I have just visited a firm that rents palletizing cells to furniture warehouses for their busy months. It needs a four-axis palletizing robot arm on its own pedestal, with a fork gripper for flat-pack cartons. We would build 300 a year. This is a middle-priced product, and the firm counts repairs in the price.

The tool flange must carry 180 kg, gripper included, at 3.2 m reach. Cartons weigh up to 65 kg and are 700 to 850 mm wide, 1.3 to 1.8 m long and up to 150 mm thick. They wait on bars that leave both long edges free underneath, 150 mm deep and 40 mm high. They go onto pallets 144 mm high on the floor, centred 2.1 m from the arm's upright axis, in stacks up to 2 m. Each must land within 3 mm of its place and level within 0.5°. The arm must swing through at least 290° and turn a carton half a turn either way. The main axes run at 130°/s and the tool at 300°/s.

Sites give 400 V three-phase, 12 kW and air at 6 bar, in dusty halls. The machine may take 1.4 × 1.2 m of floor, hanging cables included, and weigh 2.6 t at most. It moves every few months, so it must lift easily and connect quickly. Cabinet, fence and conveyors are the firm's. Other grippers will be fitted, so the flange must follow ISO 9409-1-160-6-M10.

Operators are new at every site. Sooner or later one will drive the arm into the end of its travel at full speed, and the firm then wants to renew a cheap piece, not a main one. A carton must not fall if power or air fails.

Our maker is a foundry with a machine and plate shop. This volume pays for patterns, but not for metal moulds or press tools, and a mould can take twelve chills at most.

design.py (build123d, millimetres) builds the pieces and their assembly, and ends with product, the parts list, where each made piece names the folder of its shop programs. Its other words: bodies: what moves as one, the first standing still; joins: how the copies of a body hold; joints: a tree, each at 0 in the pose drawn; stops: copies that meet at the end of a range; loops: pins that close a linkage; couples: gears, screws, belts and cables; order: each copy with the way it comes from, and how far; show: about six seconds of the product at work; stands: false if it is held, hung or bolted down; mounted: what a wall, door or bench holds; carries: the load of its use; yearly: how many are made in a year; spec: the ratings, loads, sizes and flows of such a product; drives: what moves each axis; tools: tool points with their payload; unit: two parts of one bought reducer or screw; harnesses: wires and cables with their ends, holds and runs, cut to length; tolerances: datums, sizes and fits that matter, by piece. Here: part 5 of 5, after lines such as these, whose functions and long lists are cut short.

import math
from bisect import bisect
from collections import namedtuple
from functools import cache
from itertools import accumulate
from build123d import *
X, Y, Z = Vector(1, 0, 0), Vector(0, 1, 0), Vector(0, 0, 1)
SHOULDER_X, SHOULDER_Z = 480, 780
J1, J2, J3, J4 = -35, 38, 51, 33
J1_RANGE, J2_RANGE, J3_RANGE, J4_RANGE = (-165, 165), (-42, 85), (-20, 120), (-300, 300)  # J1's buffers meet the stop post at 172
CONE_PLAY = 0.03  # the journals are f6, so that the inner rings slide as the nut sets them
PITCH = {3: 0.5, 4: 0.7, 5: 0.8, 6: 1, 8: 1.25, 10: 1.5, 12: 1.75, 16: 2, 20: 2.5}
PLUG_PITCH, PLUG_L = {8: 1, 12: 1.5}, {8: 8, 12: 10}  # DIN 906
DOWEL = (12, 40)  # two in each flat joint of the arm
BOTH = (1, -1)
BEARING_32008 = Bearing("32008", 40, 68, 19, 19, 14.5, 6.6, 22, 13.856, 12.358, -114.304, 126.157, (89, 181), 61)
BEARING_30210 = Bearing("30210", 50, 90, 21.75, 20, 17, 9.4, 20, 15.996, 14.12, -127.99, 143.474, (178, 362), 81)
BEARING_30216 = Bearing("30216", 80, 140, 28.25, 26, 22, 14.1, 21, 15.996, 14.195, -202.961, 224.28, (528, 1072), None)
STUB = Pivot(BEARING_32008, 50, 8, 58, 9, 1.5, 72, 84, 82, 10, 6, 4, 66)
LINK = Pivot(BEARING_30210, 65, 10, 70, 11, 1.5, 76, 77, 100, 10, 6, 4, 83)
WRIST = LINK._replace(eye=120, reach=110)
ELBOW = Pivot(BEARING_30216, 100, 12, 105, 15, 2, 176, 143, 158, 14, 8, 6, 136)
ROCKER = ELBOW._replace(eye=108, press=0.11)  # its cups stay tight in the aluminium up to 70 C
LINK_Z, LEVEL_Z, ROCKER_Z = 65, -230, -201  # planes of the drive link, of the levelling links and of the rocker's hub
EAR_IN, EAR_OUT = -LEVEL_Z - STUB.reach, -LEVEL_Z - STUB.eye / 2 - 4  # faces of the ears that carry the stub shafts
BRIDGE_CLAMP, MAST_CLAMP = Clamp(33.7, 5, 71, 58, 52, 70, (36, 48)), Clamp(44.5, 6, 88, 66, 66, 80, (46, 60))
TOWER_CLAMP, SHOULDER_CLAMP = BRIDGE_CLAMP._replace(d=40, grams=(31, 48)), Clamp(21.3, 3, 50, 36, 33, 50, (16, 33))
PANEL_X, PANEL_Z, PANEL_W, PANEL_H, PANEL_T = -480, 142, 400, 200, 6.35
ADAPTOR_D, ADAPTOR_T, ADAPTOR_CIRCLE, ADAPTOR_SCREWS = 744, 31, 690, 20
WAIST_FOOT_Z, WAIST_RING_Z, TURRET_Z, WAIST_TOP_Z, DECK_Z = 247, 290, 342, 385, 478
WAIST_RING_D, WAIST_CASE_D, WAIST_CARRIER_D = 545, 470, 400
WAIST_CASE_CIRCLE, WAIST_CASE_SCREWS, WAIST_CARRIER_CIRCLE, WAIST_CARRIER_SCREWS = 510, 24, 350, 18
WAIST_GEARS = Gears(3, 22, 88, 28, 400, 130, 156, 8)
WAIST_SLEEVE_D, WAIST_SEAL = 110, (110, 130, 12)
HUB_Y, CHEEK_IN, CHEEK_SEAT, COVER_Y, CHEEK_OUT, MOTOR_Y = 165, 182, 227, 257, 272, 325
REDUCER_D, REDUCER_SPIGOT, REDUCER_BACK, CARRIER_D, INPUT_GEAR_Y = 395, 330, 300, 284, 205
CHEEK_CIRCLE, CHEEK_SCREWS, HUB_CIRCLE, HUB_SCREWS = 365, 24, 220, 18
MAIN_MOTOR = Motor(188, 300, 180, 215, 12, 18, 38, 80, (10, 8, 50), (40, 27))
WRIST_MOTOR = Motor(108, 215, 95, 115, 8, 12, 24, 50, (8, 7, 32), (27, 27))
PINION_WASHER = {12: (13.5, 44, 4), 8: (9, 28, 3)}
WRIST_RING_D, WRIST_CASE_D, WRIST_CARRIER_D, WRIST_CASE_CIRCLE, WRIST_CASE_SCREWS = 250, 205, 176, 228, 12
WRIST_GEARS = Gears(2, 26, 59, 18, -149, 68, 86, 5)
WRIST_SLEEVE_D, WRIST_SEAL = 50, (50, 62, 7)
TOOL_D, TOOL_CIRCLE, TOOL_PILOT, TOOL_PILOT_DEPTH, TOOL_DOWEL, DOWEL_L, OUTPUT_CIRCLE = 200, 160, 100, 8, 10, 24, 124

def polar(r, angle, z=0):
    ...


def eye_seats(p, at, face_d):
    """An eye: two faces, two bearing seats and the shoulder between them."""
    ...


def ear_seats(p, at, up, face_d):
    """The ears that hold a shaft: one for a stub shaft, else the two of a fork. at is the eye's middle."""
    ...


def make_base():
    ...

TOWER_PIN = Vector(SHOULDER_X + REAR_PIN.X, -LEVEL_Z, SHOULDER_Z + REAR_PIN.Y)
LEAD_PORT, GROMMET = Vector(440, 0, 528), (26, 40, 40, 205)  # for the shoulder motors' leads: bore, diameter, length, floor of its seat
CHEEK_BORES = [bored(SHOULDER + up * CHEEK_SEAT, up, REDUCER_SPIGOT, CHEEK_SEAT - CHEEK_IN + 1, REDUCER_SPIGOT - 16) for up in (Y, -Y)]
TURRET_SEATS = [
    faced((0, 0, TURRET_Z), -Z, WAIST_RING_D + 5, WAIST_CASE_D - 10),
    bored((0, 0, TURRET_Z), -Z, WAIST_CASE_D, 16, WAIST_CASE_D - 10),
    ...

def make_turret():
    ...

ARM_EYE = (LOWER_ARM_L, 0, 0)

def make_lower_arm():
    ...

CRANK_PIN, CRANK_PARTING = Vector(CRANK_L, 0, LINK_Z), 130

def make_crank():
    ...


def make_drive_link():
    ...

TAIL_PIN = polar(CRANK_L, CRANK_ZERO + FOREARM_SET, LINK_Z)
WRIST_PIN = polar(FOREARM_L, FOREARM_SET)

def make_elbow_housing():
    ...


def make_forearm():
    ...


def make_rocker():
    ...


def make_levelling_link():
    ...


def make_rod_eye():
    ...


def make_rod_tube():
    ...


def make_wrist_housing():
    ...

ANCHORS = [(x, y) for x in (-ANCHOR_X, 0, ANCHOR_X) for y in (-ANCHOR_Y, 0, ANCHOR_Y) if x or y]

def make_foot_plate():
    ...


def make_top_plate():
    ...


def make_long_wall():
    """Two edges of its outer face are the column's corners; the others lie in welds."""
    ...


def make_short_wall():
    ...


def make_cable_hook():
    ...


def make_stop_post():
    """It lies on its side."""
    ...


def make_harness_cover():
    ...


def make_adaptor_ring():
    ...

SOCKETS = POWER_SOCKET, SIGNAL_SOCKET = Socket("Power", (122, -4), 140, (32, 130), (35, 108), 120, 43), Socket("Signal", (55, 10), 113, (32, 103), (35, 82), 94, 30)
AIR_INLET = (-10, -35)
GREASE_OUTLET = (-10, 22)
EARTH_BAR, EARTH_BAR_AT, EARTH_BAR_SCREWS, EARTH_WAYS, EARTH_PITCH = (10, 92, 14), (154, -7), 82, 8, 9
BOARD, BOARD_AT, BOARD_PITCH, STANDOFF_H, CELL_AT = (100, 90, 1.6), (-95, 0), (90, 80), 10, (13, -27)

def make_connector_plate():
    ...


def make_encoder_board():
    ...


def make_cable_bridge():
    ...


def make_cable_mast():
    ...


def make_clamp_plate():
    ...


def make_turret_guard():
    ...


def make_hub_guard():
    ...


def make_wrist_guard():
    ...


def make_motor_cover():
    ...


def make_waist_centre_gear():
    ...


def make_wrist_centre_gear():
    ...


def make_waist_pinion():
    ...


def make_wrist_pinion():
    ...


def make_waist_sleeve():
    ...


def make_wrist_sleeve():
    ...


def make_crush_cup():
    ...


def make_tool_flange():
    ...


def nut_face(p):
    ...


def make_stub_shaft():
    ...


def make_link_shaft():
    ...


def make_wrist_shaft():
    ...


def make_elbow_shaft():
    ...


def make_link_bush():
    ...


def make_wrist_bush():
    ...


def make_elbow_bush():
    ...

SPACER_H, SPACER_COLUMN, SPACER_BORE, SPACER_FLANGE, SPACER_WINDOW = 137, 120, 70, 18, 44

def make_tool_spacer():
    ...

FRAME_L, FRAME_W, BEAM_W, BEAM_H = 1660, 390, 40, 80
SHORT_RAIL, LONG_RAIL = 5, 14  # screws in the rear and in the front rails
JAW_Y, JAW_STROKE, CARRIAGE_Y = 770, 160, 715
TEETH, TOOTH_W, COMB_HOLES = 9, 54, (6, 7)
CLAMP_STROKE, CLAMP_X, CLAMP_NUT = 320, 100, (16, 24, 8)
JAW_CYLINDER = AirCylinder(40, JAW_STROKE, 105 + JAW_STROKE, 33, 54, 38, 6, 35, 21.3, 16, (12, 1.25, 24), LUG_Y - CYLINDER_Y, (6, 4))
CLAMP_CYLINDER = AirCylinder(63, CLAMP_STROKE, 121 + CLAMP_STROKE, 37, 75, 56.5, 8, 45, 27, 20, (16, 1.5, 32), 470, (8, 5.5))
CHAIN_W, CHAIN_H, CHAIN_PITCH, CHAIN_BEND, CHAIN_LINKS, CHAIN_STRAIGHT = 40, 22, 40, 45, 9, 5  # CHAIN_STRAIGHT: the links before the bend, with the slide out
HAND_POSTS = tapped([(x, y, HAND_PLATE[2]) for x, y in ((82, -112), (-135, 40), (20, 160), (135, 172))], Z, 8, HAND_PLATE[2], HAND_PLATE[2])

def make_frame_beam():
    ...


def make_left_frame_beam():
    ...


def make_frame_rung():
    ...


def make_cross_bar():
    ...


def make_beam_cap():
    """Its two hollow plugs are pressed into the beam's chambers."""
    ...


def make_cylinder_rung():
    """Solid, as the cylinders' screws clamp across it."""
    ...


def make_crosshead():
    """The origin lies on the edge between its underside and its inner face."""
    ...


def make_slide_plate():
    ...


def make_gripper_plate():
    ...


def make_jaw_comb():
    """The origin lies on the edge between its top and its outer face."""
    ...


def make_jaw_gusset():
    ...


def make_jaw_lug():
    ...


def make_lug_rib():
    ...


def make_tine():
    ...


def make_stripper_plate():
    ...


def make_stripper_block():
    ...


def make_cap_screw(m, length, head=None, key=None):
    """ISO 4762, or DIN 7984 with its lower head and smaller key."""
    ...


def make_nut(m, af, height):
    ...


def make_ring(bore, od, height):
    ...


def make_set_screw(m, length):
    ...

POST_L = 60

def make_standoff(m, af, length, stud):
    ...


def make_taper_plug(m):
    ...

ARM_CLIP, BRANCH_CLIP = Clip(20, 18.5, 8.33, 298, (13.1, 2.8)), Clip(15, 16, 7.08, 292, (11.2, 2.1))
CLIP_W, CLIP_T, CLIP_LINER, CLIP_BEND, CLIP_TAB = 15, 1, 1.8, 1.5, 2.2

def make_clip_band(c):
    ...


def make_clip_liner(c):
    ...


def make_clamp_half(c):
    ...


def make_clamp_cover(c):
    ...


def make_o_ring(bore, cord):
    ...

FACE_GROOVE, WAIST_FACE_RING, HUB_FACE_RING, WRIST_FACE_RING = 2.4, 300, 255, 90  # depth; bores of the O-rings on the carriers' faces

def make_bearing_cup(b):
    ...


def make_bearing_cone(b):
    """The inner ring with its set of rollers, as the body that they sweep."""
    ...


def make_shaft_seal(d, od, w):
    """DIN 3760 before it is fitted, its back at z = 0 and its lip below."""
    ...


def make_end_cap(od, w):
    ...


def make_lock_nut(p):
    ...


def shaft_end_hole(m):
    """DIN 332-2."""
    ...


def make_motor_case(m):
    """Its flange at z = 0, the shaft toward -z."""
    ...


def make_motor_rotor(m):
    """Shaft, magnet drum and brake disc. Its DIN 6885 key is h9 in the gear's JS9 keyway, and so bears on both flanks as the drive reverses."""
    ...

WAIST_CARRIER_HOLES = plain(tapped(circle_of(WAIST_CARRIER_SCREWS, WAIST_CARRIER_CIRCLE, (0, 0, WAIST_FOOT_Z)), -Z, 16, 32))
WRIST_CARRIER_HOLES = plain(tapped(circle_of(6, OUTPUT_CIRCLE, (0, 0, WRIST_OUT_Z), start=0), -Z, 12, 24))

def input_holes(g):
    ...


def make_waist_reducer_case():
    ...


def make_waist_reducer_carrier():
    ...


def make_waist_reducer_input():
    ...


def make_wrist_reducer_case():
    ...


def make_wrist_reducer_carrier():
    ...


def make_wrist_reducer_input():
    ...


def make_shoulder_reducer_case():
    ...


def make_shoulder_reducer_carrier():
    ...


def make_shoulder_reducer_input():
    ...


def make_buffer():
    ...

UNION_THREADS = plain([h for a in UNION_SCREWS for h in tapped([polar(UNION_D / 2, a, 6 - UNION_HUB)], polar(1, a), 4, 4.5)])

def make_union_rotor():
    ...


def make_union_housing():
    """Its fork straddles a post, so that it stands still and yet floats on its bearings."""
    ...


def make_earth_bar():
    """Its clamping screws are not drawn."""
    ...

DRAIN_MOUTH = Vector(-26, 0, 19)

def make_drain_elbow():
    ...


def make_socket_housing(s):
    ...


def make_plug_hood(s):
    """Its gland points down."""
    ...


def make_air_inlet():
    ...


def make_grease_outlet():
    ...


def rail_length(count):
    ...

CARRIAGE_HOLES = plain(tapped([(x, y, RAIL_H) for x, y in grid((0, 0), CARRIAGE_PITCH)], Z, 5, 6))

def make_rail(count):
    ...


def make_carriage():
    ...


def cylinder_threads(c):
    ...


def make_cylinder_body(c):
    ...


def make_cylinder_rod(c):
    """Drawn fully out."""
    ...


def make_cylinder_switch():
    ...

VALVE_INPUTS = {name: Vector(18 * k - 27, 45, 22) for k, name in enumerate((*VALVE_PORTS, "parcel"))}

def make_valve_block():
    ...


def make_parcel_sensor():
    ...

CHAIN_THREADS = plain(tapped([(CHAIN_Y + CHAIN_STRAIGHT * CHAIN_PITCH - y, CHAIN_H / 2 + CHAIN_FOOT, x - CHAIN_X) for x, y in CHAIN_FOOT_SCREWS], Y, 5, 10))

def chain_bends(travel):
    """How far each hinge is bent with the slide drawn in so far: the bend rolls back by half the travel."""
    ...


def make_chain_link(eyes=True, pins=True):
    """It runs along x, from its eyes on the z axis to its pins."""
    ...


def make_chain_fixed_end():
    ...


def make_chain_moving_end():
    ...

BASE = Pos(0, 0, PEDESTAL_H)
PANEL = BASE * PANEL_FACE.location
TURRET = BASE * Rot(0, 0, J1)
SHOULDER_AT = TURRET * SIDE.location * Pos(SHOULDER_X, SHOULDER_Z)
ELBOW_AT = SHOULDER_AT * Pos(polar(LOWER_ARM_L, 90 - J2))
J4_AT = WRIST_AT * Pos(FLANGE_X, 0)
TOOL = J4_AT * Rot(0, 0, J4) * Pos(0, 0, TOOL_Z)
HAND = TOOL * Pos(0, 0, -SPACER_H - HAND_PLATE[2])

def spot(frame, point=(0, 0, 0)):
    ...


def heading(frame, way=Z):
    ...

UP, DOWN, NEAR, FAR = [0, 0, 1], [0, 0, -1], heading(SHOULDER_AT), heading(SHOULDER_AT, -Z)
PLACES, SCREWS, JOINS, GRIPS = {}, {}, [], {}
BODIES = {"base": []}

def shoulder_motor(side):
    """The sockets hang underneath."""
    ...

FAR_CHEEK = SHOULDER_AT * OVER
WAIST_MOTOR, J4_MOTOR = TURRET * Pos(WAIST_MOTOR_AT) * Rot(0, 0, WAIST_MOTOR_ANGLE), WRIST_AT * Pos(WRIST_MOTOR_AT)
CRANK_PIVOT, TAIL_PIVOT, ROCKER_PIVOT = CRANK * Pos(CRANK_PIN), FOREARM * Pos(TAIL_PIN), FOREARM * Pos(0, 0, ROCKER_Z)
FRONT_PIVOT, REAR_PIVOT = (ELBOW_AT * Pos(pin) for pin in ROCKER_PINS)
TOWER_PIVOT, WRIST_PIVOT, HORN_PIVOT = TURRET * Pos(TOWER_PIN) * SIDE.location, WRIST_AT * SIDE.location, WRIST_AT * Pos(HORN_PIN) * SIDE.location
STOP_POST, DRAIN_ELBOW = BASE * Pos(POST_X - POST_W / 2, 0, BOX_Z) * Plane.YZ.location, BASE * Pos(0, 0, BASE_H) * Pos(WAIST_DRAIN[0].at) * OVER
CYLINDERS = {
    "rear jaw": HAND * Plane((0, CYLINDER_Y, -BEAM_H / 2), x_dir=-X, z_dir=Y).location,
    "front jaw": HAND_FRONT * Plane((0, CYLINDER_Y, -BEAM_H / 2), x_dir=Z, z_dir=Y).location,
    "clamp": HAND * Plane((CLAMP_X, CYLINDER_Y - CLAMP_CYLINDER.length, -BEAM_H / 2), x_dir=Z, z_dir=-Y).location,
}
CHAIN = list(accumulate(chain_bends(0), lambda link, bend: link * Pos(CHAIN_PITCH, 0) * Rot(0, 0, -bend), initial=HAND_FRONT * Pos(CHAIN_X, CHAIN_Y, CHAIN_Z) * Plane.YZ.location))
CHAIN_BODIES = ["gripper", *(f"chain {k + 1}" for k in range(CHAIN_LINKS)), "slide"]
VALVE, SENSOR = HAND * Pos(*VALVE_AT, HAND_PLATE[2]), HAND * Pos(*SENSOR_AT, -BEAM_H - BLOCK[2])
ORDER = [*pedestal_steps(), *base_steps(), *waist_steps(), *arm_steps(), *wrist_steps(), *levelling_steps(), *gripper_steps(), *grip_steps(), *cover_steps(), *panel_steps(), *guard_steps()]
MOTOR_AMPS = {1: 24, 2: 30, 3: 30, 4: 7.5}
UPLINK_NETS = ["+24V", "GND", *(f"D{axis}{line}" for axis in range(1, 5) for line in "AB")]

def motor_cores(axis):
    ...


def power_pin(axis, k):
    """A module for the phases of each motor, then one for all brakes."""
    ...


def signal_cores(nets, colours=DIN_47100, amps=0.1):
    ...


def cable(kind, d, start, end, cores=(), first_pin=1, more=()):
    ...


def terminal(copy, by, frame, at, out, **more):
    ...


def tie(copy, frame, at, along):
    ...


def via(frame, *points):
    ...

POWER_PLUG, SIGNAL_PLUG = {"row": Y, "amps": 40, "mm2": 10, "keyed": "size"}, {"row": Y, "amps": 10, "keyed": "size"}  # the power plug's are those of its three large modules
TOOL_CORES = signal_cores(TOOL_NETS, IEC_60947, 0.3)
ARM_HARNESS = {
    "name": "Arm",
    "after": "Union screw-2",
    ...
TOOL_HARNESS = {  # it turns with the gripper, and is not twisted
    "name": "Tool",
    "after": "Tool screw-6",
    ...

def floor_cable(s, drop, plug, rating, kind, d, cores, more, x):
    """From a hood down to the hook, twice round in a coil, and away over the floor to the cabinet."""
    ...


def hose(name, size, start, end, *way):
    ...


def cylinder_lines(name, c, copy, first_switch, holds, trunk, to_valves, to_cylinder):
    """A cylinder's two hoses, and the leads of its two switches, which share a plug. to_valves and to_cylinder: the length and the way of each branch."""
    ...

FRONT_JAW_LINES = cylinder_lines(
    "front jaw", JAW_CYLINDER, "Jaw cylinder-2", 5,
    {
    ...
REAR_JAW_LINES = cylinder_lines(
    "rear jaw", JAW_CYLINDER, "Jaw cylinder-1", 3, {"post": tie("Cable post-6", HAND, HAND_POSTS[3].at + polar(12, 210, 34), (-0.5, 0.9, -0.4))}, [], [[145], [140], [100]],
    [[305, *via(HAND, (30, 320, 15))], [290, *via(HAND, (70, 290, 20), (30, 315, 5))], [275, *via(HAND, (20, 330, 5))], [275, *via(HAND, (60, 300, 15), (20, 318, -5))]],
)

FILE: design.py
CLAMP_LINES = cylinder_lines(
    "clamp", CLAMP_CYLINDER, "Clamp cylinder-1", 1, {"post": tie("Cable post-6", HAND, HAND_POSTS[3].at + polar(12.5, 30, 26), (-0.5, 0.9, -0.4))}, [], [[150], [155], [105]],
    [[410, *via(HAND, (90, 275, 15), (52, 275, -10), (48, 220, -42))], [295, *via(HAND, (60, 330, 8))], [300, *via(HAND, (100, 245, 10), (58, 240, -8), (57, 180, -32))], [260, *via(HAND, (90, 280, 10), (56, 335, -10))]],
)
SENSOR_LEAD = {
    "name": "Sensor lead",
    "ends": {"valve": terminal("Valve block-1", "M12 4", VALVE, VALVE_INPUTS["parcel"], Y, keyed="numbered sleeves"), "sensor": terminal("Parcel sensor-1", "M12 4", SENSOR, (0, 0, 42), Z, exit=-Y)},
    "runs": [["valve", 405, *via(HAND, (225, 170, 25), (330, 290, -55)), "sensor"]],
    "cables": [cable("4x0.25 sensor cable", 4.7, "valve", "sensor") | {"amps": 0.1}],
}
POWER_CORES = [(net, colour + " 1.5 mm2" * (amps < 10), amps) for _, (net, colour, amps) in sorted((power_pin(axis, k), core) for axis in MOTOR_AMPS for k, core in enumerate(motor_cores(axis), 1))]
HARNESSES = [
    ARM_HARNESS, TOOL_HARNESS, FRONT_JAW_LINES, REAR_JAW_LINES, CLAMP_LINES, SENSOR_LEAD,
    floor_cable(SIGNAL_SOCKET, 780, "heavy-duty 16", SIGNAL_PLUG, "8x2x0.5 screened cable, twisted pairs", 13, signal_cores(UPLINK_NETS) + TOOL_CORES, [["SCREEN", "PE", "PE", "drain", 0]], -620),
    floor_cable(POWER_SOCKET, 730, "heavy-duty 24", POWER_PLUG, "21x10 screened servo cable", 32, POWER_CORES, [["PE", "PE", "PE", "green-yellow", 0]], -557),
    hose("Grease drain", (10, 7), terminal("Drain elbow-1", "fitting", DRAIN_ELBOW, DRAIN_MOUTH, -X), terminal("Grease outlet-1", "fitting", PANEL, (*GREASE_OUTLET, PANEL_T - 26), -Z),
         490, *via(BASE, (-165, -20, 182), (-240, -120, 165), (-330, -60, 155))) | {"after": "Union screw-2"},
    hose("Air supply", (10, 7), terminal("Air inlet-1", "fitting", PANEL, (*AIR_INLET, PANEL_T + 20), Z, exit=-Y), {"by": "open", "at": [-580, 300, 6], "out": [0, -1, 0.3]}, 1570, [-500, 20, 1350], [-480, 50, 800], [-560, 150, 120]),
]

# ---------------------------------------------------------------- Bill of materials

WHITE, BLACK, YELLOW, DARK = "#e4e6e1 paint", "black paint", "#e0b410 paint", "#4a4a48 paint"


def made(material, finish, *names):
    return {name: {"folder": name.lower().replace(" ", "_"), "material": material, "finish": finish} for name in names}


def thread(d, pitch, a, b, male=False):
    return {"male": male, "d": d, "pitch": pitch, "from": list(a), "to": list(b)}


def bought(name, material, finish, grams, holes=(), threads=()):
    threads = [*threads, *(thread(h.tap, PITCH[h.tap], h.at, h.at - h.up * h.thread) for h in holes)]
    return {"bought": name, "material": material, "finish": finish, "grams": grams} | ({"threads": threads} if threads else {})


def seal(d, od, w):
    return bought(f"rotary shaft seal {d} x {od} x {w}, type A, nbr", "rubber NBR", "black rubber", round(od * w / 16))


MAIN_SERVO = "AC servo motor 7.5 kW 400 V, 53 N m at 31 A, 150 N m peak, 103 V per 1000 rpm, up to 3800 rpm, with shaft seal, 24 V spring brake 72 N m and multi-turn absolute encoder"
WRIST_SERVO = "AC servo motor 2.5 kW 400 V, 11.5 N m at 7.5 A, 33 N m peak, 93 V per 1000 rpm, up to 4200 rpm, with shaft seal, 24 V spring brake 14.5 N m and multi-turn absolute encoder"
WAIST_REDUCER = "hollow cycloidal reducer size 500, 37.34:1, 4900 N m, with output seal and angular-contact main bearings for 34300 N m"
SHOULDER_REDUCER = "cycloidal reducer size 700, 171:1, 7000 N m, with output seal and angular-contact main bearings for 15000 N m"
WRIST_REDUCER = "hollow cycloidal reducer size 100, 36.75:1, 980 N m, with output seal and angular-contact main bearings for 2450 N m"
ROTARY_UNION = "rotary union with one air passage for 10 mm hose, 10 bar, and a five-way slip ring, 24 V 2 A, with M12 socket and rotor lead"
POWER_INSERT = "modular frame with leading earth contact for 10 mm2, three modules of 3 x 40 A 690 V for 10 mm2, one of 6 x 16 A 500 V, one of 8 x 16 A 400 V and a blank"
ENERGY_CHAIN = f"energy chain {CHAIN_W} x {CHAIN_H}, pitch {CHAIN_PITCH}, radius 52, with end brackets and brass thread inserts"
PAINTED_OVER = ("Adaptor screw", "Cheek screw", "Forearm screw", "Shaft screw M6", "Shaft screw M8", "Stay screw", "Post screw", "Cover screw")


def air_cylinder(name, c, grams):
    kind, (m, pitch, stud) = f"ISO 15552 air cylinder {c.bore} x {c.stroke} with extended rod, magnetic piston, air cushions and two one-way flow controls, {0.15 * math.pi * c.bore**2:.0f} N at 6 bar", c.thread
    return {
        f"{name} cylinder": bought(kind, "aluminium", "anodised aluminium", grams[0], cylinder_threads(c)),
        f"{name} cylinder rod": bought(kind, "chromed steel C45", "chrome", grams[1], threads=[thread(m, pitch, (0, 0, c.reach), (0, 0, c.reach + stud), True)]),
    }


def profile_rail(name, count):
    kind = f"profile rail and carriage 20, standard, {rail_length(count)} long, 17.8 kN"
    return {f"{name} rail": bought(kind, "steel", "ground steel", round(2.21 * rail_length(count))), f"{name} carriage": bought(kind, "steel", "blackened steel", 300, CARRIAGE_HOLES)}


def p_clip(c):
    kind = f"P-clip {c.d} mm, band {CLIP_W} wide, rubber-lined steel, M6"
    return {f"Clip band {c.d}": bought(kind, "zinc steel", "zinc steel", c.grams[0]), f"Clip liner {c.d}": bought(kind, "rubber", "black rubber", c.grams[1]) | {"flexible": True}}


def block_clamp(name, c):
    return {f"{name} clamp half": bought(f"half of a block clamp DIN 3015-1, group {c.group}, bore {c.d}, thermoplastic elastomer 87 Shore A", "rubber TPE", "black rubber", c.grams[0]),
            f"Clamp cover {c.group}": bought(f"cover plate DIN 3015-1, group {c.group}", "steel", "zinc steel", c.grams[1])}


def taper_plug(m, grams):
    return bought(f"taper screw plug DIN906 M{m}x{PLUG_PITCH[m]}, steel, hexagon socket {m // 2}, with thread sealant", "steel", "blackened steel", grams, threads=[thread(m, PLUG_PITCH[m], (0, 0, 0), (0, 0, -PLUG_L[m]), True)])


def post(m, grams):
    return bought(f"hexagon standoff M{m} x {POST_L}, male and female", "steel", "zinc steel", grams, threads=[thread(m, PITCH[m], (0, 0, 0), (0, 0, -12), True), thread(m, PITCH[m], (0, 0, POST_L), (0, 0, POST_L - 2.5 * m))])


PIECES = {
    **made("mild steel S235", BLACK, "Foot plate", "Top plate", "Long wall", "Short wall", "Cable hook"),
    **made("cast iron", WHITE, "Base", "Motor cover"),
    **made("ductile iron", WHITE, "Turret", "Lower arm", "Crank", "Drive link", "Levelling link"),  # EN-GJS-500-7
    **made("aluminium A356", WHITE, "Elbow housing", "Forearm", "Rocker", "Wrist housing"),
    **made("cast steel", BLACK, "Rod eye"),
    **made("structural steel S355", BLACK, "Rod tube"),
    **made("structural steel S355", WHITE, "Adaptor ring"),
    **made("steel DC01", BLACK, "Turret guard", "Hub guard", "Wrist guard"),
    **made("mild steel S235", "zinc steel", "Cable mast", "Connector plate", "Cable bridge"),
    **made("FR4", "green plastic", "Encoder board"),
    **made("case-hardening steel 16MnCr5", "ground steel", "Waist pinion", "Waist centre gear", "Wrist pinion", "Wrist centre gear"),
    **made("steel C45", "ground steel", "Waist sleeve", "Wrist sleeve", "Link bush", "Wrist bush", "Elbow bush"),
    **made("steel C45", "zinc steel", "Tool flange"),
    **{name: piece | {"threads": [thread(p.bearing.bore, p.pitch, (0, 0, nut_face(p) - 1), (0, 0, nut_face(p) - p.nut_w - 1), True)]}
       for p, (name, piece) in zip((STUB, LINK, WRIST, ELBOW), made("alloy steel 42CrMo4", WHITE, "Stub shaft", "Link shaft", "Wrist shaft", "Elbow shaft").items())},
    **made("aluminium 6061-T6", "aluminium", "Tool spacer", "Gripper plate", "Stripper block", "Cylinder rung", "Tine"),
    **made("aluminium 6063-T6", "aluminium", "Frame beam", "Frame rung"),
    **made("mild steel S235", YELLOW, "Jaw comb", "Jaw gusset", "Jaw lug"),
    **made("aluminium 5052-H32", "aluminium", "Stripper plate"),
    **made("aluminium 6063-T6", "aluminium", "Left frame beam"),
    **made("aluminium 6061-T6", "aluminium", "Slide plate", "Crosshead"),
    **made("mild steel S235", YELLOW, "Lug rib"),
    **made("structural steel S355", WHITE, "Stop post"),
    **made("steel DC01", WHITE, "Harness cover"),
    **made("structural steel S355", WHITE, "Crush cup"),
    **made("aluminium 6061-T6", "aluminium", "Cross bar"),
    **made("mild steel S235", WHITE, "Clamp plate"),
    "Main motor": bought(MAIN_SERVO, "aluminium and electrical steel", BLACK, 28000),
    "Main motor rotor": bought(MAIN_SERVO, "steel", "ground steel", 9500, shaft_end_hole(MAIN_MOTOR)),
    "Wrist motor": bought(WRIST_SERVO, "aluminium and electrical steel", BLACK, 6300),
    "Wrist motor rotor": bought(WRIST_SERVO, "steel", "ground steel", 2200, shaft_end_hole(WRIST_MOTOR)),
    "Waist reducer case": bought(WAIST_REDUCER, "steel", DARK, 62000),
    "Waist reducer carrier": bought(WAIST_REDUCER, "steel", "ground steel", 88000, WAIST_CARRIER_HOLES),
    "Waist reducer input": bought(WAIST_REDUCER, "steel", "ground steel", 7000, input_holes(WAIST_GEARS)),
    "Shoulder reducer case": bought(SHOULDER_REDUCER, "steel", DARK, 24000),
    "Shoulder reducer carrier": bought(SHOULDER_REDUCER, "steel", "ground steel", 54000),
    "Shoulder reducer input gear": bought(SHOULDER_REDUCER, "steel", "ground steel", 1300),
    "Wrist reducer case": bought(WRIST_REDUCER, "steel", "blackened steel", 8800),
    "Wrist reducer carrier": bought(WRIST_REDUCER, "steel", "ground steel", 10200, WRIST_CARRIER_HOLES),
    "Wrist reducer input": bought(WRIST_REDUCER, "steel", "ground steel", 1500, input_holes(WRIST_GEARS)),
    **{f"Bearing {b.name} {ring} ring": bought(f"taper roller bearing {b.name}, {b.bore} x {b.od} x {b.t}", "bearing steel 100Cr6", "ground steel", grams)
       for b in (BEARING_32008, BEARING_30210, BEARING_30216) for ring, grams in zip(("outer", "inner"), b.grams)},
    **{f"Pivot seal {p.collar}": seal(p.collar, p.bearing.od, p.seal_w) for p in (STUB, LINK, ELBOW)},
    **{f"Lock nut M{p.bearing.bore}": bought(f"self-locking shaft nut M{p.bearing.bore}x{p.pitch} with {'holes in its face' if p is STUB else 'slots'}, DIN 981 sizes", "steel", "blackened steel", grams, threads=[thread(p.bearing.bore, p.pitch, (0, 0, 0), (0, 0, p.nut_w))])
       for p, grams in ((STUB, 85), (LINK, 150), (ELBOW, 400))},
    **{f"End cap {p.bearing.od}": bought(f"rubber-covered bore sealing cap {p.bearing.od} x {p.seal_w}", "rubber NBR", "black rubber", grams) for p, grams in ((STUB, 35), (ROCKER, 160))},
    "Waist seal": seal(*WAIST_SEAL),
    "Wrist seal": seal(*WRIST_SEAL),
    "Waist O-ring": {"bought": f"ORING {WAIST_CASE_D - 5}x3"},
    "Cover O-ring": {"bought": f"ORING {REDUCER_BACK - 5}x3"},
    "Wrist O-ring": {"bought": f"ORING {WRIST_CASE_D - 5}x3"},
    **{name: {"bought": f"ORING {bore}x3"} for name, bore in (("Waist face O-ring", WAIST_FACE_RING), ("Hub O-ring", HUB_FACE_RING), ("Wrist face O-ring", WRIST_FACE_RING))},
    "Main motor O-ring": {"bought": f"ORING {MAIN_MOTOR.spigot - 3}x2"},
    "Wrist motor O-ring": {"bought": f"ORING {WRIST_MOTOR.spigot - 3}x2"},
    "Grease plug": taper_plug(12, 6.9),
    "Drain plug": taper_plug(8, 2.5),
    "Drain elbow": bought("push-in swivel elbow for 10 mm hose, M12x1.5", "brass", "nickel", 35, threads=[thread(12, PLUG_PITCH[12], (0, 0, 0), (0, 0, -9), True)]),
    "Grease outlet": bought("push-in bulkhead union for 10 mm hose, M20x1.5, with blanking plug", "brass", "nickel", 65, threads=[thread(20, 1.5, (0, 0, 0), (0, 0, -26), True)]),
    "Buffer": bought("polyurethane stop buffer 100 x 50 x 20 with its 6 mm steel plate", "polyurethane on steel", "black plastic", 310),
    "Lead grommet": bought("slit rubber cable grommet {} x {} x {}".format(*GROMMET), "rubber EPDM", "black rubber", 50),
    "Cable post": post(8, 65),
    "Clip post": post(6, 40),
    "Clip post nut": {"bought": "ISO4032 M6", "finish": WHITE},
    **p_clip(ARM_CLIP), **p_clip(BRANCH_CLIP),
    **block_clamp("Bridge", BRIDGE_CLAMP), **block_clamp("Mast", MAST_CLAMP), **block_clamp("Tower", TOWER_CLAMP), **block_clamp("Shoulder", SHOULDER_CLAMP),
    "Union rotor": bought(ROTARY_UNION, "aluminium", "anodised aluminium", 260, UNION_THREADS),
    "Union housing": bought(ROTARY_UNION, "aluminium", BLACK, 280),
    "Union screw": {"bought": "ISO4026 M4x4"},
    "Earth bar": bought(f"earth terminal bar, {EARTH_WAYS} ways for up to 16 mm2", "brass", "brass", 85),
    "Board standoff": bought("hexagon standoff M3 x 10, male and female", "brass", "brass", 2, threads=[thread(3, PITCH[3], (0, 0, 0), (0, 0, -4), True), thread(3, PITCH[3], (0, 0, STANDOFF_H), (0, 0, 2.5))]),
    "Power socket": bought(f"heavy-duty bulkhead socket size 24B with locking levers; {POWER_INSERT}", "aluminium", DARK, 400),
    "Power plug hood": bought(f"heavy-duty plug hood size 24B, high, with M40 EMC side gland and locking clip; {POWER_INSERT}", "aluminium", DARK, 600),
    "Signal socket": bought("heavy-duty bulkhead socket size 16B, 500 V, with 16-pole insert, leading earth contact and locking levers", "aluminium", DARK, 260),
    "Signal plug hood": bought("heavy-duty plug hood size 16B, 500 V, with 16-pole insert, M25 EMC side gland and locking clip", "aluminium", DARK, 420),
    "Air inlet": bought("push-in bulkhead union for 10 mm hose, M20x1.5", "brass", "nickel", 60, threads=[thread(20, 1.5, (0, 0, 0), (0, 0, -26), True)]),
    "Bulkhead nut": bought("hex lock nut M20x1.5, 24 across flats, 3 high", "brass", "nickel", 5, threads=[thread(20, 1.5, (0, 0, 0), (0, 0, 3))]),
    **profile_rail("Rear", SHORT_RAIL),
    **profile_rail("Front", LONG_RAIL),
    **air_cylinder("Jaw", JAW_CYLINDER, (950, 525)),
    **air_cylinder("Clamp", CLAMP_CYLINDER, (2600, 1550)),
    "Beam cap": bought(f"end cap for aluminium profile {BEAM_W} x {BEAM_H}", "PA6", "grey plastic", 20),
    "Cylinder switch": bought("magnetic cylinder switch, 24 V DC PNP, with lead and slot clip", "PA6", "black plastic", 3),
    "Clamp rod nut": {"bought": "ISO4035 M16x1.5"},
    "Piston nut": {"bought": "ISO4035 M12x1.25"},
    "Valve block": bought("IO-Link valve terminal with three detented 5/2 double-solenoid valves, pilot check valves, pressure switch and eight sensor inputs, 24 V DC 7 W", "aluminium", DARK, 900),
    "Parcel sensor": bought("photoelectric sensor M18 with background suppression set to 175 mm, 24 V DC PNP, with M12 socket", "brass", "nickel", 60, threads=[thread(18, 1, (0, 0, 0), (0, 0, -25), True)]),
    "Sensor nut": bought("hex lock nut M18x1, 24 across flats, 4 high", "brass", "nickel", 7, threads=[thread(18, 1, (0, 0, 0), (0, 0, 4))]),
    "Chain link": bought(ENERGY_CHAIN, "PA6-GF30", "black plastic", 13),
    "Chain fixed end": bought(ENERGY_CHAIN, "PA6-GF30", "black plastic", 25),
    "Chain moving end": bought(ENERGY_CHAIN, "PA6-GF30", "black plastic", 18, CHAIN_THREADS),
    "Stay spacer": bought("steel spacer 8.4 x 20 x 8", "steel", "zinc steel", 16),
    "Stay nut": {"bought": "ISO7040 M8"},
    "Tool dowel": {"bought": "ISO2338 10x24"},
    "Dowel": {"bought": "ISO2338 {}x{}".format(*DOWEL)},
    "Forearm washer": {"bought": "ISO7089 M16", "finish": WHITE},
    "Waist pinion washer": bought("hardened shaft end washer {} x {} x {}".format(*PINION_WASHER[12]), "steel", "blackened steel", 43),
    "Wrist pinion washer": bought("hardened shaft end washer {} x {} x {}".format(*PINION_WASHER[8]), "steel", "blackened steel", 13),
    "Waist pinion screw": bought("low head socket cap screw DIN 7984 M12 x 30", "steel", "blackened steel", 35, threads=[thread(12, PITCH[12], (0, 0, 0), (0, 0, -30), True)]),
    "Wrist pinion screw": {"bought": "ISO4762 M8x20"},
    "Anchor stud": bought("resin anchor stud M20, the part above the floor", "steel", "zinc steel", 180, threads=[thread(20, PITCH[20], (0, 0, 0), (0, 0, 75), True)]),
    "Anchor washer": {"bought": "ISO7089 M20"},
    "Anchor nut": {"bought": "ISO4032 M20"},
    "Earth washer": bought("serrated lock washer DIN 6798 A 6.4", "spring steel", "zinc steel", 0.4),
    # Class 12.9, set with medium thread lock; only the earth screws go in dry
    **{name: {"bought": f"ISO4762 M{m}x{length}"} | ({"finish": WHITE} if name in PAINTED_OVER else {}) for name, (m, length) in SCREWS.items()},
}

# ---------------------------------------------------------------- Motion


def hinge(name, on, moves, at, axis, limits=None, pose=0, **more):
    return {"name": name, "type": "hinge", "on": on, "moves": moves, "at": spot(at), "axis": axis, **({"range": [end - pose for end in limits]} if limits else {}), **more}


def drive(joint, motor, copy, rated, peak, speed):
    return {"joint": joint, "by": [f"{motor}-{copy}", f"{motor} rotor-{copy}"], "rated": rated, "peak": peak, "speed": speed, "brake": True}


def slide(name, on, moves, stroke):
    return {"name": name, "type": "slide", "on": on, "moves": moves, "at": spot(CYLINDERS[name]), "axis": heading(CYLINDERS[name], -Z), "range": [0, stroke]}


def clamp_moves(travels):
    """The slide goes through these travels, and the chain rolls with it; two of its hinges follow from the rest."""
    turns = lambda travel: {link: now - drawn for k, (link, now, drawn) in enumerate(zip(CHAIN_BODIES[1:-1], chain_bends(travel), chain_bends(0))) if k % CHAIN_STRAIGHT}
    return [{"move": {"clamp": travel, **turns(travel)}, "seconds": 0.27, "steady": True} for travel in travels]


AIR_DRIVES = {"rear jaw": ("Jaw", 1, JAW_STROKE, 630, 750), "front jaw": ("Jaw", 2, JAW_STROKE, 630, 750), "clamp": ("Clamp", 1, CLAMP_STROKE, 1680, 1870)}  # cylinder, copy, stroke, pull and push at 6 bar


def seat_tolerances(p, at, size="H7"):
    return [{"at": list(seat.at + X * (seat.d / 2) - seat.up * (seat.depth / 2)), "size": size} for seat in eye_seats(p, at, 0) if seat.fit]


def bore_tolerance(seat, position):
    return {"at": list(seat.at + X * (seat.d / 2) - seat.up * (seat.depth / 2)), "size": "H7", "position": position}


def fork_tolerances(*forks, position=0.05):
    """The second ear is set up on the first one's bore, so that shaft and bush enter both."""
    return {"features": [bore_tolerance(seat, position) for p, at, up in forks for seat in ear_seats(p, at, up, 0) if seat.fit]}


def journal_tolerance(p):
    return {"at": [(p.bearing.bore - CONE_PLAY) / 2, 0, 0], "size": "js6"}


def dowel_tolerance(z):
    return {"at": [TOOL_CIRCLE / 2, 0, z], "size": "H7", "position": 0.03}


def placed(piece, shape):
    return [place * shape for place in PLACES[piece]]


def screws(piece):
    return placed(piece, make_cap_screw(*SCREWS[piece]))


if __name__ == "__main__":
    assembly = Compound(children=[
        *placed("Foot plate", make_foot_plate()),  # Foot plate
        *placed("Long wall", make_long_wall()),  # Long wall
        *placed("Short wall", make_short_wall()),  # Short wall
        *placed("Top plate", make_top_plate()),  # Top plate
        *placed("Cable hook", make_cable_hook()),  # Cable hook
        *placed("Anchor washer", make_ring(21, 37, 3)),  # Anchor washer
        *placed("Anchor stud", make_ring(0, 20, 75)),  # Anchor stud
        *placed("Anchor nut", make_nut(20, 30, 18)),  # Anchor nut
        *placed("Base", make_base()),  # Base
        *placed("Earth washer", make_ring(6.4, 11, 0.7)),  # Earth washer
        *screws("Earth screw"),  # Earth screw
        *placed("Cable bridge", make_cable_bridge()),  # Cable bridge
        *screws("Bracket screw"),  # Bracket screw
        *screws("Base screw"),  # Base screw
        *placed("Dowel", make_ring(0, *DOWEL)),  # Dowel
        *placed("Stop post", make_stop_post()),  # Stop post
        *screws("Post screw"),  # Post screw
        *placed("Crush cup", make_crush_cup()),  # Crush cup
        *screws("Crush cup screw"),  # Crush cup screw
        *placed("Drain elbow", make_drain_elbow()),  # Drain elbow
        *placed("Waist reducer case", make_waist_reducer_case()),  # Waist reducer case
        *placed("Waist reducer carrier", make_waist_reducer_carrier()),  # Waist reducer carrier
        *placed("Waist reducer input", make_waist_reducer_input()),  # Waist reducer input
        *placed("Waist centre gear", make_waist_centre_gear()),  # Waist centre gear
        *screws("Waist gear screw"),  # Waist gear screw
        *placed("Waist O-ring", make_o_ring(WAIST_CASE_D - 5, 3)),  # Waist O-ring
        *placed("Turret", make_turret()),  # Turret
        *screws("Waist case screw"),  # Waist case screw
        *placed("Waist face O-ring", make_o_ring(WAIST_FACE_RING, 3)),  # Waist face O-ring
        *placed("Adaptor ring", make_adaptor_ring()),  # Adaptor ring
        *screws("Waist carrier screw"),  # Waist carrier screw
        *placed("Waist sleeve", make_waist_sleeve()),  # Waist sleeve
        *placed("Waist seal", make_shaft_seal(*WAIST_SEAL)),  # Waist seal
        *screws("Adaptor screw"),  # Adaptor screw
        *placed("Cable mast", make_cable_mast()),  # Cable mast
        *placed("Clamp plate", make_clamp_plate()),  # Clamp plate
        *placed("Cable post", make_standoff(8, 13, POST_L, 12)),  # Cable post
        *placed("Main motor", make_motor_case(MAIN_MOTOR)),  # Main motor
        *placed("Main motor rotor", make_motor_rotor(MAIN_MOTOR)),  # Main motor rotor
        *placed("Main motor O-ring", make_o_ring(MAIN_MOTOR.spigot - 3, 2)),  # Main motor O-ring
        *placed("Waist pinion", make_waist_pinion()),  # Waist pinion
        *placed("Waist pinion washer", make_ring(*PINION_WASHER[12])),  # Waist pinion washer
        *placed("Waist pinion screw", make_cap_screw(12, 30, 7, 8)),  # Waist pinion screw
        *screws("Motor screw M12"),  # Motor screw M12
        *placed("Grease plug", make_taper_plug(12)),  # Grease plug
        *placed("Drain plug", make_taper_plug(8)),  # Drain plug
        *placed("Lead grommet", make_ring(GROMMET[0], GROMMET[1] + 1, GROMMET[2])),  # Lead grommet
        *placed("Buffer", make_buffer()),  # Buffer
        *screws("Buffer screw"),  # Buffer screw
        *placed("Stub shaft", make_stub_shaft()),  # Stub shaft
        *screws("Shaft screw M6"),  # Shaft screw M6
        *placed("Lower arm", make_lower_arm()),  # Lower arm
        *placed("Bearing 30216 outer ring", make_bearing_cup(BEARING_30216)),  # Bearing 30216 outer ring
        *placed("Bearing 30216 inner ring", make_bearing_cone(BEARING_30216)),  # Bearing 30216 inner ring
        *placed("Pivot seal 100", make_shaft_seal(ELBOW.collar, ELBOW.bearing.od, ELBOW.seal_w)),  # Pivot seal 100
        *placed("Hub guard", make_hub_guard()),  # Hub guard
        *screws("Guard screw"),  # Guard screw
        *placed("Harness cover", make_harness_cover()),  # Harness cover
        *screws("Cover screw"),  # Cover screw
        *placed("Clip post", make_standoff(6, 10, POST_L, 12)),  # Clip post
        *placed("Clip band 20", make_clip_band(ARM_CLIP)),  # Clip band 20
        *placed("Clip liner 20", make_clip_liner(ARM_CLIP)),  # Clip liner 20
        *placed("Clip band 15", make_clip_band(BRANCH_CLIP)),  # Clip band 15
        *placed("Clip liner 15", make_clip_liner(BRANCH_CLIP)),  # Clip liner 15
        *placed("Bridge clamp half", make_clamp_half(BRIDGE_CLAMP)),  # Bridge clamp half
        *placed("Mast clamp half", make_clamp_half(MAST_CLAMP)),  # Mast clamp half
        *placed("Tower clamp half", make_clamp_half(TOWER_CLAMP)),  # Tower clamp half
        *placed("Shoulder clamp half", make_clamp_half(SHOULDER_CLAMP)),  # Shoulder clamp half
        *placed("Clamp cover 3", make_clamp_cover(SHOULDER_CLAMP)),  # Clamp cover 3
        *screws("Clamp screw 50"),  # Clamp screw 50
        *placed("Clamp cover 5", make_clamp_cover(BRIDGE_CLAMP)),  # Clamp cover 5
        *screws("Clamp screw 70"),  # Clamp screw 70
        *placed("Clamp cover 6", make_clamp_cover(MAST_CLAMP)),  # Clamp cover 6
        *screws("Clamp screw 80"),  # Clamp screw 80
        *placed("Clip post nut", make_nut(6, 10, 5.2)),  # Clip post nut
        *screws("Clip screw"),  # Clip screw
        *placed("Drive link", make_drive_link()),  # Drive link
        *placed("Bearing 30210 outer ring", make_bearing_cup(BEARING_30210)),  # Bearing 30210 outer ring
        *placed("Bearing 30210 inner ring", make_bearing_cone(BEARING_30210)),  # Bearing 30210 inner ring
        *placed("Pivot seal 65", make_shaft_seal(LINK.collar, LINK.bearing.od, LINK.seal_w)),  # Pivot seal 65
        *placed("Elbow housing", make_elbow_housing()),  # Elbow housing
        *placed("Forearm", make_forearm()),  # Forearm
        *screws("Forearm screw"),  # Forearm screw
        *placed("Forearm washer", make_ring(17, 30, 3)),  # Forearm washer
        *placed("Shoulder reducer case", make_shoulder_reducer_case()),  # Shoulder reducer case
        *placed("Shoulder reducer carrier", make_shoulder_reducer_carrier()),  # Shoulder reducer carrier
        *placed("Hub O-ring", make_o_ring(HUB_FACE_RING, 3)),  # Hub O-ring
        *placed("Shoulder reducer input gear", make_shoulder_reducer_input()),  # Shoulder reducer input gear
        *screws("Draw screw"),  # Draw screw
        *screws("Hub screw"),  # Hub screw
        *placed("Cover O-ring", make_o_ring(REDUCER_BACK - 5, 3)),  # Cover O-ring
        *placed("Motor cover", make_motor_cover()),  # Motor cover
        *screws("Cheek screw"),  # Cheek screw
        *placed("Crank", make_crank()),  # Crank
        *placed("Link shaft", make_link_shaft()),  # Link shaft
        *placed("Link bush", make_link_bush()),  # Link bush
        *placed("Lock nut M50", make_lock_nut(LINK)),  # Lock nut M50
        *placed("Elbow shaft", make_elbow_shaft()),  # Elbow shaft
        *screws("Shaft screw M8"),  # Shaft screw M8
        *placed("Elbow bush", make_elbow_bush()),  # Elbow bush
        *placed("Tool flange", make_tool_flange()),  # Tool flange
        *placed("Wrist sleeve", make_wrist_sleeve()),  # Wrist sleeve
        *placed("Wrist reducer case", make_wrist_reducer_case()),  # Wrist reducer case
        *placed("Wrist reducer carrier", make_wrist_reducer_carrier()),  # Wrist reducer carrier
        *placed("Wrist reducer input", make_wrist_reducer_input()),  # Wrist reducer input
        *placed("Wrist centre gear", make_wrist_centre_gear()),  # Wrist centre gear
        *screws("Wrist gear screw"),  # Wrist gear screw
        *placed("Wrist O-ring", make_o_ring(WRIST_CASE_D - 5, 3)),  # Wrist O-ring
        *placed("Wrist housing", make_wrist_housing()),  # Wrist housing
        *screws("Wrist case screw"),  # Wrist case screw
        *placed("Wrist face O-ring", make_o_ring(WRIST_FACE_RING, 3)),  # Wrist face O-ring
        *screws("Output screw"),  # Output screw
        *placed("Wrist seal", make_shaft_seal(*WRIST_SEAL)),  # Wrist seal
        *placed("Wrist motor", make_motor_case(WRIST_MOTOR)),  # Wrist motor
        *placed("Wrist motor rotor", make_motor_rotor(WRIST_MOTOR)),  # Wrist motor rotor
        *placed("Wrist motor O-ring", make_o_ring(WRIST_MOTOR.spigot - 3, 2)),  # Wrist motor O-ring

        *placed("Wrist pinion", make_wrist_pinion()),  # Wrist pinion
        *placed("Wrist pinion washer", make_ring(*PINION_WASHER[8])),  # Wrist pinion washer
        *placed("Wrist pinion screw", make_cap_screw(8, 20)),  # Wrist pinion screw
        *screws("Motor screw M8"),  # Motor screw M8
        *placed("Wrist guard", make_wrist_guard()),  # Wrist guard
        *placed("Wrist shaft", make_wrist_shaft()),  # Wrist shaft
        *placed("Wrist bush", make_wrist_bush()),  # Wrist bush
        *placed("Rocker", make_rocker()),  # Rocker
        *placed("Levelling link", make_levelling_link()),  # Levelling link
        *placed("Rod eye", make_rod_eye()),  # Rod eye
        *placed("Rod tube", make_rod_tube()),  # Rod tube
        *placed("Bearing 32008 outer ring", make_bearing_cup(BEARING_32008)),  # Bearing 32008 outer ring
        *placed("Bearing 32008 inner ring", make_bearing_cone(BEARING_32008)),  # Bearing 32008 inner ring
        *placed("Pivot seal 50", make_shaft_seal(STUB.collar, STUB.bearing.od, STUB.seal_w)),  # Pivot seal 50
        *placed("Lock nut M40", make_lock_nut(STUB)),  # Lock nut M40
        *placed("End cap 68", make_end_cap(STUB.bearing.od, STUB.seal_w)),  # End cap 68
        *placed("Lock nut M80", make_lock_nut(ELBOW)),  # Lock nut M80
        *placed("End cap 140", make_end_cap(ELBOW.bearing.od, ELBOW.seal_w)),  # End cap 140
        *placed("Frame beam", make_frame_beam()),  # Frame beam
        *placed("Left frame beam", make_left_frame_beam()),  # Left frame beam
        *placed("Frame rung", make_frame_rung()),  # Frame rung
        *placed("Cross bar", make_cross_bar()),  # Cross bar
        *placed("Beam cap", make_beam_cap()),  # Beam cap
        *placed("Cylinder rung", make_cylinder_rung()),  # Cylinder rung
        *placed("Jaw cylinder", make_cylinder_body(JAW_CYLINDER)),  # Jaw cylinder
        *placed("Jaw cylinder rod", make_cylinder_rod(JAW_CYLINDER)),  # Jaw cylinder rod
        *screws("Jaw cylinder screw"),  # Jaw cylinder screw
        *placed("Clamp cylinder", make_cylinder_body(CLAMP_CYLINDER)),  # Clamp cylinder
        *placed("Clamp cylinder rod", make_cylinder_rod(CLAMP_CYLINDER)),  # Clamp cylinder rod
        *screws("Clamp cylinder screw"),  # Clamp cylinder screw
        *placed("Clamp rod nut", make_nut(*CLAMP_NUT)),  # Clamp rod nut
        *placed("Cylinder switch", make_cylinder_switch()),  # Cylinder switch
        *placed("Slide plate", make_slide_plate()),  # Slide plate
        *placed("Crosshead", make_crosshead()),  # Crosshead
        *screws("Slide screw"),  # Slide screw
        *screws("Rung screw"),  # Rung screw
        *placed("Gripper plate", make_gripper_plate()),  # Gripper plate
        *placed("Tool spacer", make_tool_spacer()),  # Tool spacer
        *screws("Plate screw"),  # Plate screw
        *placed("Jaw comb", make_jaw_comb()),  # Jaw comb
        *placed("Jaw gusset", make_jaw_gusset()),  # Jaw gusset
        *placed("Jaw lug", make_jaw_lug()),  # Jaw lug
        *placed("Lug rib", make_lug_rib()),  # Lug rib
        *placed("Tine", make_tine()),  # Tine
        *screws("Tine screw"),  # Tine screw
        *placed("Rear carriage", make_carriage()),  # Rear carriage
        *placed("Front carriage", make_carriage()),  # Front carriage
        *placed("Rear rail", make_rail(SHORT_RAIL)),  # Rear rail
        *placed("Front rail", make_rail(LONG_RAIL)),  # Front rail
        *screws("Rail screw"),  # Rail screw
        *screws("Carriage screw"),  # Carriage screw
        *placed("Piston nut", make_nut(12, 18, 6)),  # Piston nut
        *placed("Stripper block", make_stripper_block()),  # Stripper block
        *placed("Stripper plate", make_stripper_plate()),  # Stripper plate
        *screws("Stripper screw"),  # Stripper screw
        *placed("Valve block", make_valve_block()),  # Valve block
        *screws("Valve screw"),  # Valve screw
        *placed("Parcel sensor", make_parcel_sensor()),  # Parcel sensor
        *placed("Sensor nut", make_nut(18, 24, 4)),  # Sensor nut
        *placed("Chain fixed end", make_chain_fixed_end()),  # Chain fixed end
        *placed("Chain link", make_chain_link()),  # Chain link
        *placed("Chain moving end", make_chain_moving_end()),  # Chain moving end
        *screws("Chain screw"),  # Chain screw
        *placed("Tool dowel", make_ring(0, TOOL_DOWEL, DOWEL_L)),  # Tool dowel
        *screws("Tool screw"),  # Tool screw
        *placed("Union rotor", make_union_rotor()),  # Union rotor
        *placed("Union housing", make_union_housing()),  # Union housing
        *placed("Union screw", make_set_screw(4, 4)),  # Union screw
        *placed("Connector plate", make_connector_plate()),  # Connector plate
        *placed("Power socket", make_socket_housing(POWER_SOCKET)),  # Power socket
        *placed("Signal socket", make_socket_housing(SIGNAL_SOCKET)),  # Signal socket
        *screws("Socket screw"),  # Socket screw
        *placed("Air inlet", make_air_inlet()),  # Air inlet
        *placed("Grease outlet", make_grease_outlet()),  # Grease outlet
        *placed("Bulkhead nut", make_nut(20, 24, 3)),  # Bulkhead nut
        *placed("Earth bar", make_earth_bar()),  # Earth bar
        *screws("Earth bar screw"),  # Earth bar screw
        *placed("Board standoff", make_standoff(3, 5.5, STANDOFF_H, 4)),  # Board standoff
        *placed("Encoder board", make_encoder_board()),  # Encoder board
        *screws("Board screw"),  # Board screw
        *screws("Panel screw"),  # Panel screw
        *placed("Power plug hood", make_plug_hood(POWER_SOCKET)),  # Power plug hood
        *placed("Signal plug hood", make_plug_hood(SIGNAL_SOCKET)),  # Signal plug hood
        *placed("Turret guard", make_turret_guard()),  # Turret guard
        *placed("Stay spacer", make_ring(8.4, 20, 8)),  # Stay spacer
        *screws("Stay screw"),  # Stay screw
        *placed("Stay nut", make_nut(8, 13, 9.2)),  # Stay nut
    ])

product = {
    "name": "Four-axis palletizing robot arm on a pedestal, with fork gripper",
    "yearly": 300,
    "pieces": PIECES,
    "bodies": BODIES,
    "joins": JOINS,
    "joints": [
        hinge("J1", "base", "turret", TURRET * Pos(0, 0, TURRET_Z), UP, J1_RANGE, J1),
        # The buffers on lower arm and drive link keep J3 less J2 between -56 and 58 degrees, so each axis has its whole range only as the other follows; the controller also keeps the gripper off the turret
        hinge("J2", "turret", "lower arm", SHOULDER_AT, FAR, J2_RANGE, J2, after={"J3": -30}),
        hinge("J3", "turret", "crank", SHOULDER_AT, FAR, J3_RANGE, J3, after={"J2": 12}),
        hinge("elbow", "lower arm", "forearm", ELBOW_AT, FAR),
        hinge("crank pivot", "crank", "drive link", CRANK_PIVOT, FAR),
        hinge("rocker pivot", "forearm", "rocker", ROCKER_PIVOT, FAR),
        hinge("tower pivot", "turret", "levelling link", TOWER_PIVOT, FAR),
        hinge("rod pivot", "rocker", "front rod", FRONT_PIVOT, FAR),
        hinge("wrist pivot", "forearm", "wrist", WRIST_PIVOT, FAR),
        hinge("J4", "wrist", "gripper", TOOL, UP, J4_RANGE, J4),
        hinge("waist input", "turret", "waist input", TURRET * Pos(0, 0, WAIST_GEARS.z), UP),
        hinge("J1 rotor", "turret", "J1 rotor", WAIST_MOTOR, UP),
        hinge("J2 rotor", "turret", "J2 rotor", shoulder_motor(FAR_CHEEK), FAR),
        hinge("J3 rotor", "turret", "J3 rotor", shoulder_motor(SHOULDER_AT), FAR),
        hinge("wrist input", "wrist", "wrist input", J4_AT * Pos(0, 0, WRIST_GEARS.z), UP),
        hinge("J4 rotor", "wrist", "J4 rotor", J4_MOTOR, UP),
        slide("rear jaw", "gripper", "rear jaw", JAW_STROKE),
        slide("clamp", "gripper", "slide", CLAMP_STROKE),
        slide("front jaw", "slide", "front jaw", JAW_STROKE),
        *(hinge(link, before, link, place, heading(place, -Z), (-4, CHAIN_BEND + 4), bend, limp=True) for before, link, place, bend in zip(CHAIN_BODIES, CHAIN_BODIES[1:-1], CHAIN[1:], chain_bends(0))),
    ],
    "stops": [{"joint": joint, "at": at, "between": [f"{name} cylinder rod-{k}", f"{name} cylinder-{k}"]} for joint, (name, k, stroke, _, _) in AIR_DRIVES.items() for at in (0, stroke)],
    "loops": [
        {"between": ["drive link", "forearm"], "at": spot(TAIL_PIVOT), "axis": FAR},
        {"between": ["levelling link", "rocker"], "at": spot(REAR_PIVOT), "axis": FAR},
        {"between": ["front rod", "wrist"], "at": spot(HORN_PIVOT), "axis": FAR},
        {"between": CHAIN_BODIES[-2:], "at": spot(CHAIN[-1]), "axis": heading(CHAIN[-1])},
    ],
    "couples": [
        {"follows": "waist input", "drive": "J1", "ratio": -37.34, "between": ["Waist reducer input-1", "Waist reducer carrier-1"], "unit": True},
        {"follows": "J1 rotor", "drive": "waist input", "ratio": -WAIST_GEARS.wheel / WAIST_GEARS.pinion, "between": ["Waist pinion-1", "Waist centre gear-1"]},
        *({"follows": f"{joint} rotor", "drive": joint, "ratio": 171, "between": [f"Shoulder reducer input gear-{k}", f"Shoulder reducer carrier-{k}"], "unit": True} for k, joint in ((1, "J2"), (2, "J3"))),
        {"follows": "wrist input", "drive": "J4", "ratio": 36.75, "between": ["Wrist reducer input-1", "Wrist reducer carrier-1"], "unit": True},
        {"follows": "J4 rotor", "drive": "wrist input", "ratio": -WRIST_GEARS.wheel / WRIST_GEARS.pinion, "between": ["Wrist pinion-1", "Wrist centre gear-1"]},
    ],
    "drives": [  # the lesser of the reducer's rating, and of the motor's times the ratio at 80 to 82%
        drive("J1", "Main motor", 1, 4900, 12250, 130),
        drive("J2", "Main motor", 2, 7000, 17500, 130),
        drive("J3", "Main motor", 3, 7000, 17500, 130),
        drive("J4", "Wrist motor", 1, 780, 2000, 300),
        *({"joint": joint, "by": [f"{name} cylinder-{k}", f"{name} cylinder rod-{k}"], "rated": pull, "peak": push, "speed": 300} for joint, (name, k, _, pull, push) in AIR_DRIVES.items()),
    ],
    "tools": [{"on": "Tool flange-1", "at": spot(TOOL), "payload_kg": 180}],  # the gripper is part of it
    "carries": [{"on": [f"Tine-{k + 1}" for k in range(2 * TEETH)], "newtons": 650}],  # the heaviest parcel
    "harnesses": HARNESSES,
    "order": ORDER,
    "show": [
        {"move": {"J2": 5, "J3": 6}, "seconds": 0.6},
        *clamp_moves((80, 160, 240)),
        {"move": {"front jaw": JAW_STROKE, "rear jaw": JAW_STROKE}, "seconds": 0.7},
        {"move": {"J2": -22, "J3": -28}, "seconds": 0.9},
        {"move": {"J1": 100, "J4": -10}, "seconds": 1.3},
        {"move": {"J2": 20, "J3": 4, "J4": -100}, "seconds": 1},
        {"move": {"front jaw": 0, "rear jaw": 0}, "seconds": 0.7},
        *clamp_moves((160, 80, 0)),
        {"move": {"J2": -10, "J3": -20}, "seconds": 0.7},
        {"move": {"J1": 0, "J2": 0, "J3": 0, "J4": 0}, "seconds": 1.3},
    ],
    "tolerances": {
        "Turret": {"general": "ISO 2768-mK", "datums": [[0, WAIST_CASE_CIRCLE / 2, TURRET_Z], [WAIST_CASE_D / 2, 0, TURRET_Z + 7], [SHOULDER_X, CHEEK_SEAT, SHOULDER_Z + CHEEK_CIRCLE / 2]], "features": [
            {"at": [WAIST_CASE_D / 2, 0, TURRET_Z + 7], "size": "H7"},
            *(bore_tolerance(seat, 0.04 if seat in CHEEK_BORES else 0.12) for seat in TURRET_SEATS if seat.fit and seat.d not in (GROMMET[1], WAIST_CASE_D)),
            *({"at": [SHOULDER_X, s * CHEEK_SEAT, SHOULDER_Z + CHEEK_CIRCLE / 2], "place": 0.1} for s in BOTH),
            {"at": [TOWER_PIN.X + STUB.circle / 2, EAR_IN, TOWER_PIN.Z], "place": 0.1},
        ]},
        "Lower arm": {"features": seat_tolerances(ELBOW, ARM_EYE)},
        "Rocker": {"features": seat_tolerances(ROCKER, (0, 0, ROCKER_Z), "JS7")},
        "Forearm": {"features": seat_tolerances(WRIST, WRIST_PIN, "JS6")},
        "Elbow housing": fork_tolerances((ELBOW, (0, 0, 0), Z), (LINK, TAIL_PIN, Z), position=0.08),
        "Crank": fork_tolerances((LINK, CRANK_PIN, Z)),
        "Wrist housing": fork_tolerances((WRIST, (0, 0, 0), Y)),
        **{f"{name} shaft": {"features": [journal_tolerance(p)]} for name, p in (("Stub", STUB), ("Link", LINK), ("Wrist", WRIST), ("Elbow", ELBOW))},
        "Adaptor ring": {"features": [{"at": [WAIST_SLEEVE_D / 2, 0, ADAPTOR_T / 2], "size": [0, 0.04]}]},
        "Tool flange": {"features": [dowel_tolerance(DOWEL_L / 4), {"at": [TOOL_PILOT / 2, 0, TOOL_PILOT_DEPTH / 2], "size": "H7"}]},
        "Tool spacer": {"features": [dowel_tolerance(SPACER_H - DOWEL_L / 4)]},
        "together": [["Top plate", "Base"], ["Base", "Adaptor ring"], ["Elbow housing", "Forearm"], ["Tool spacer", "Gripper plate"]],
    },
    "stands": False,  # it is anchored, inside the cell's fence
    "mounted": ["Foot plate-1", *(f"Anchor stud-{k + 1}" for k in range(len(ANCHORS)))],
    # 1,650 kg of arm, and an estimate of 590 kg for the pedestal and 110 kg for the gripper
    "spec": {"grams": 2_350_000, "volts": 400, "watts": 12000, "mates": [["Tool flange-1", "PCD 160"]],
             "flows": [{"of": "air", "bar": 6, "in": spot(PANEL, (*AIR_INLET, PANEL_T + 18)), "out": spot(PANEL, (*AIR_INLET, PANEL_T - 24)), "bore": 7}]},  # this is only the inlet: hoses carry the air on to valves and cylinders
}
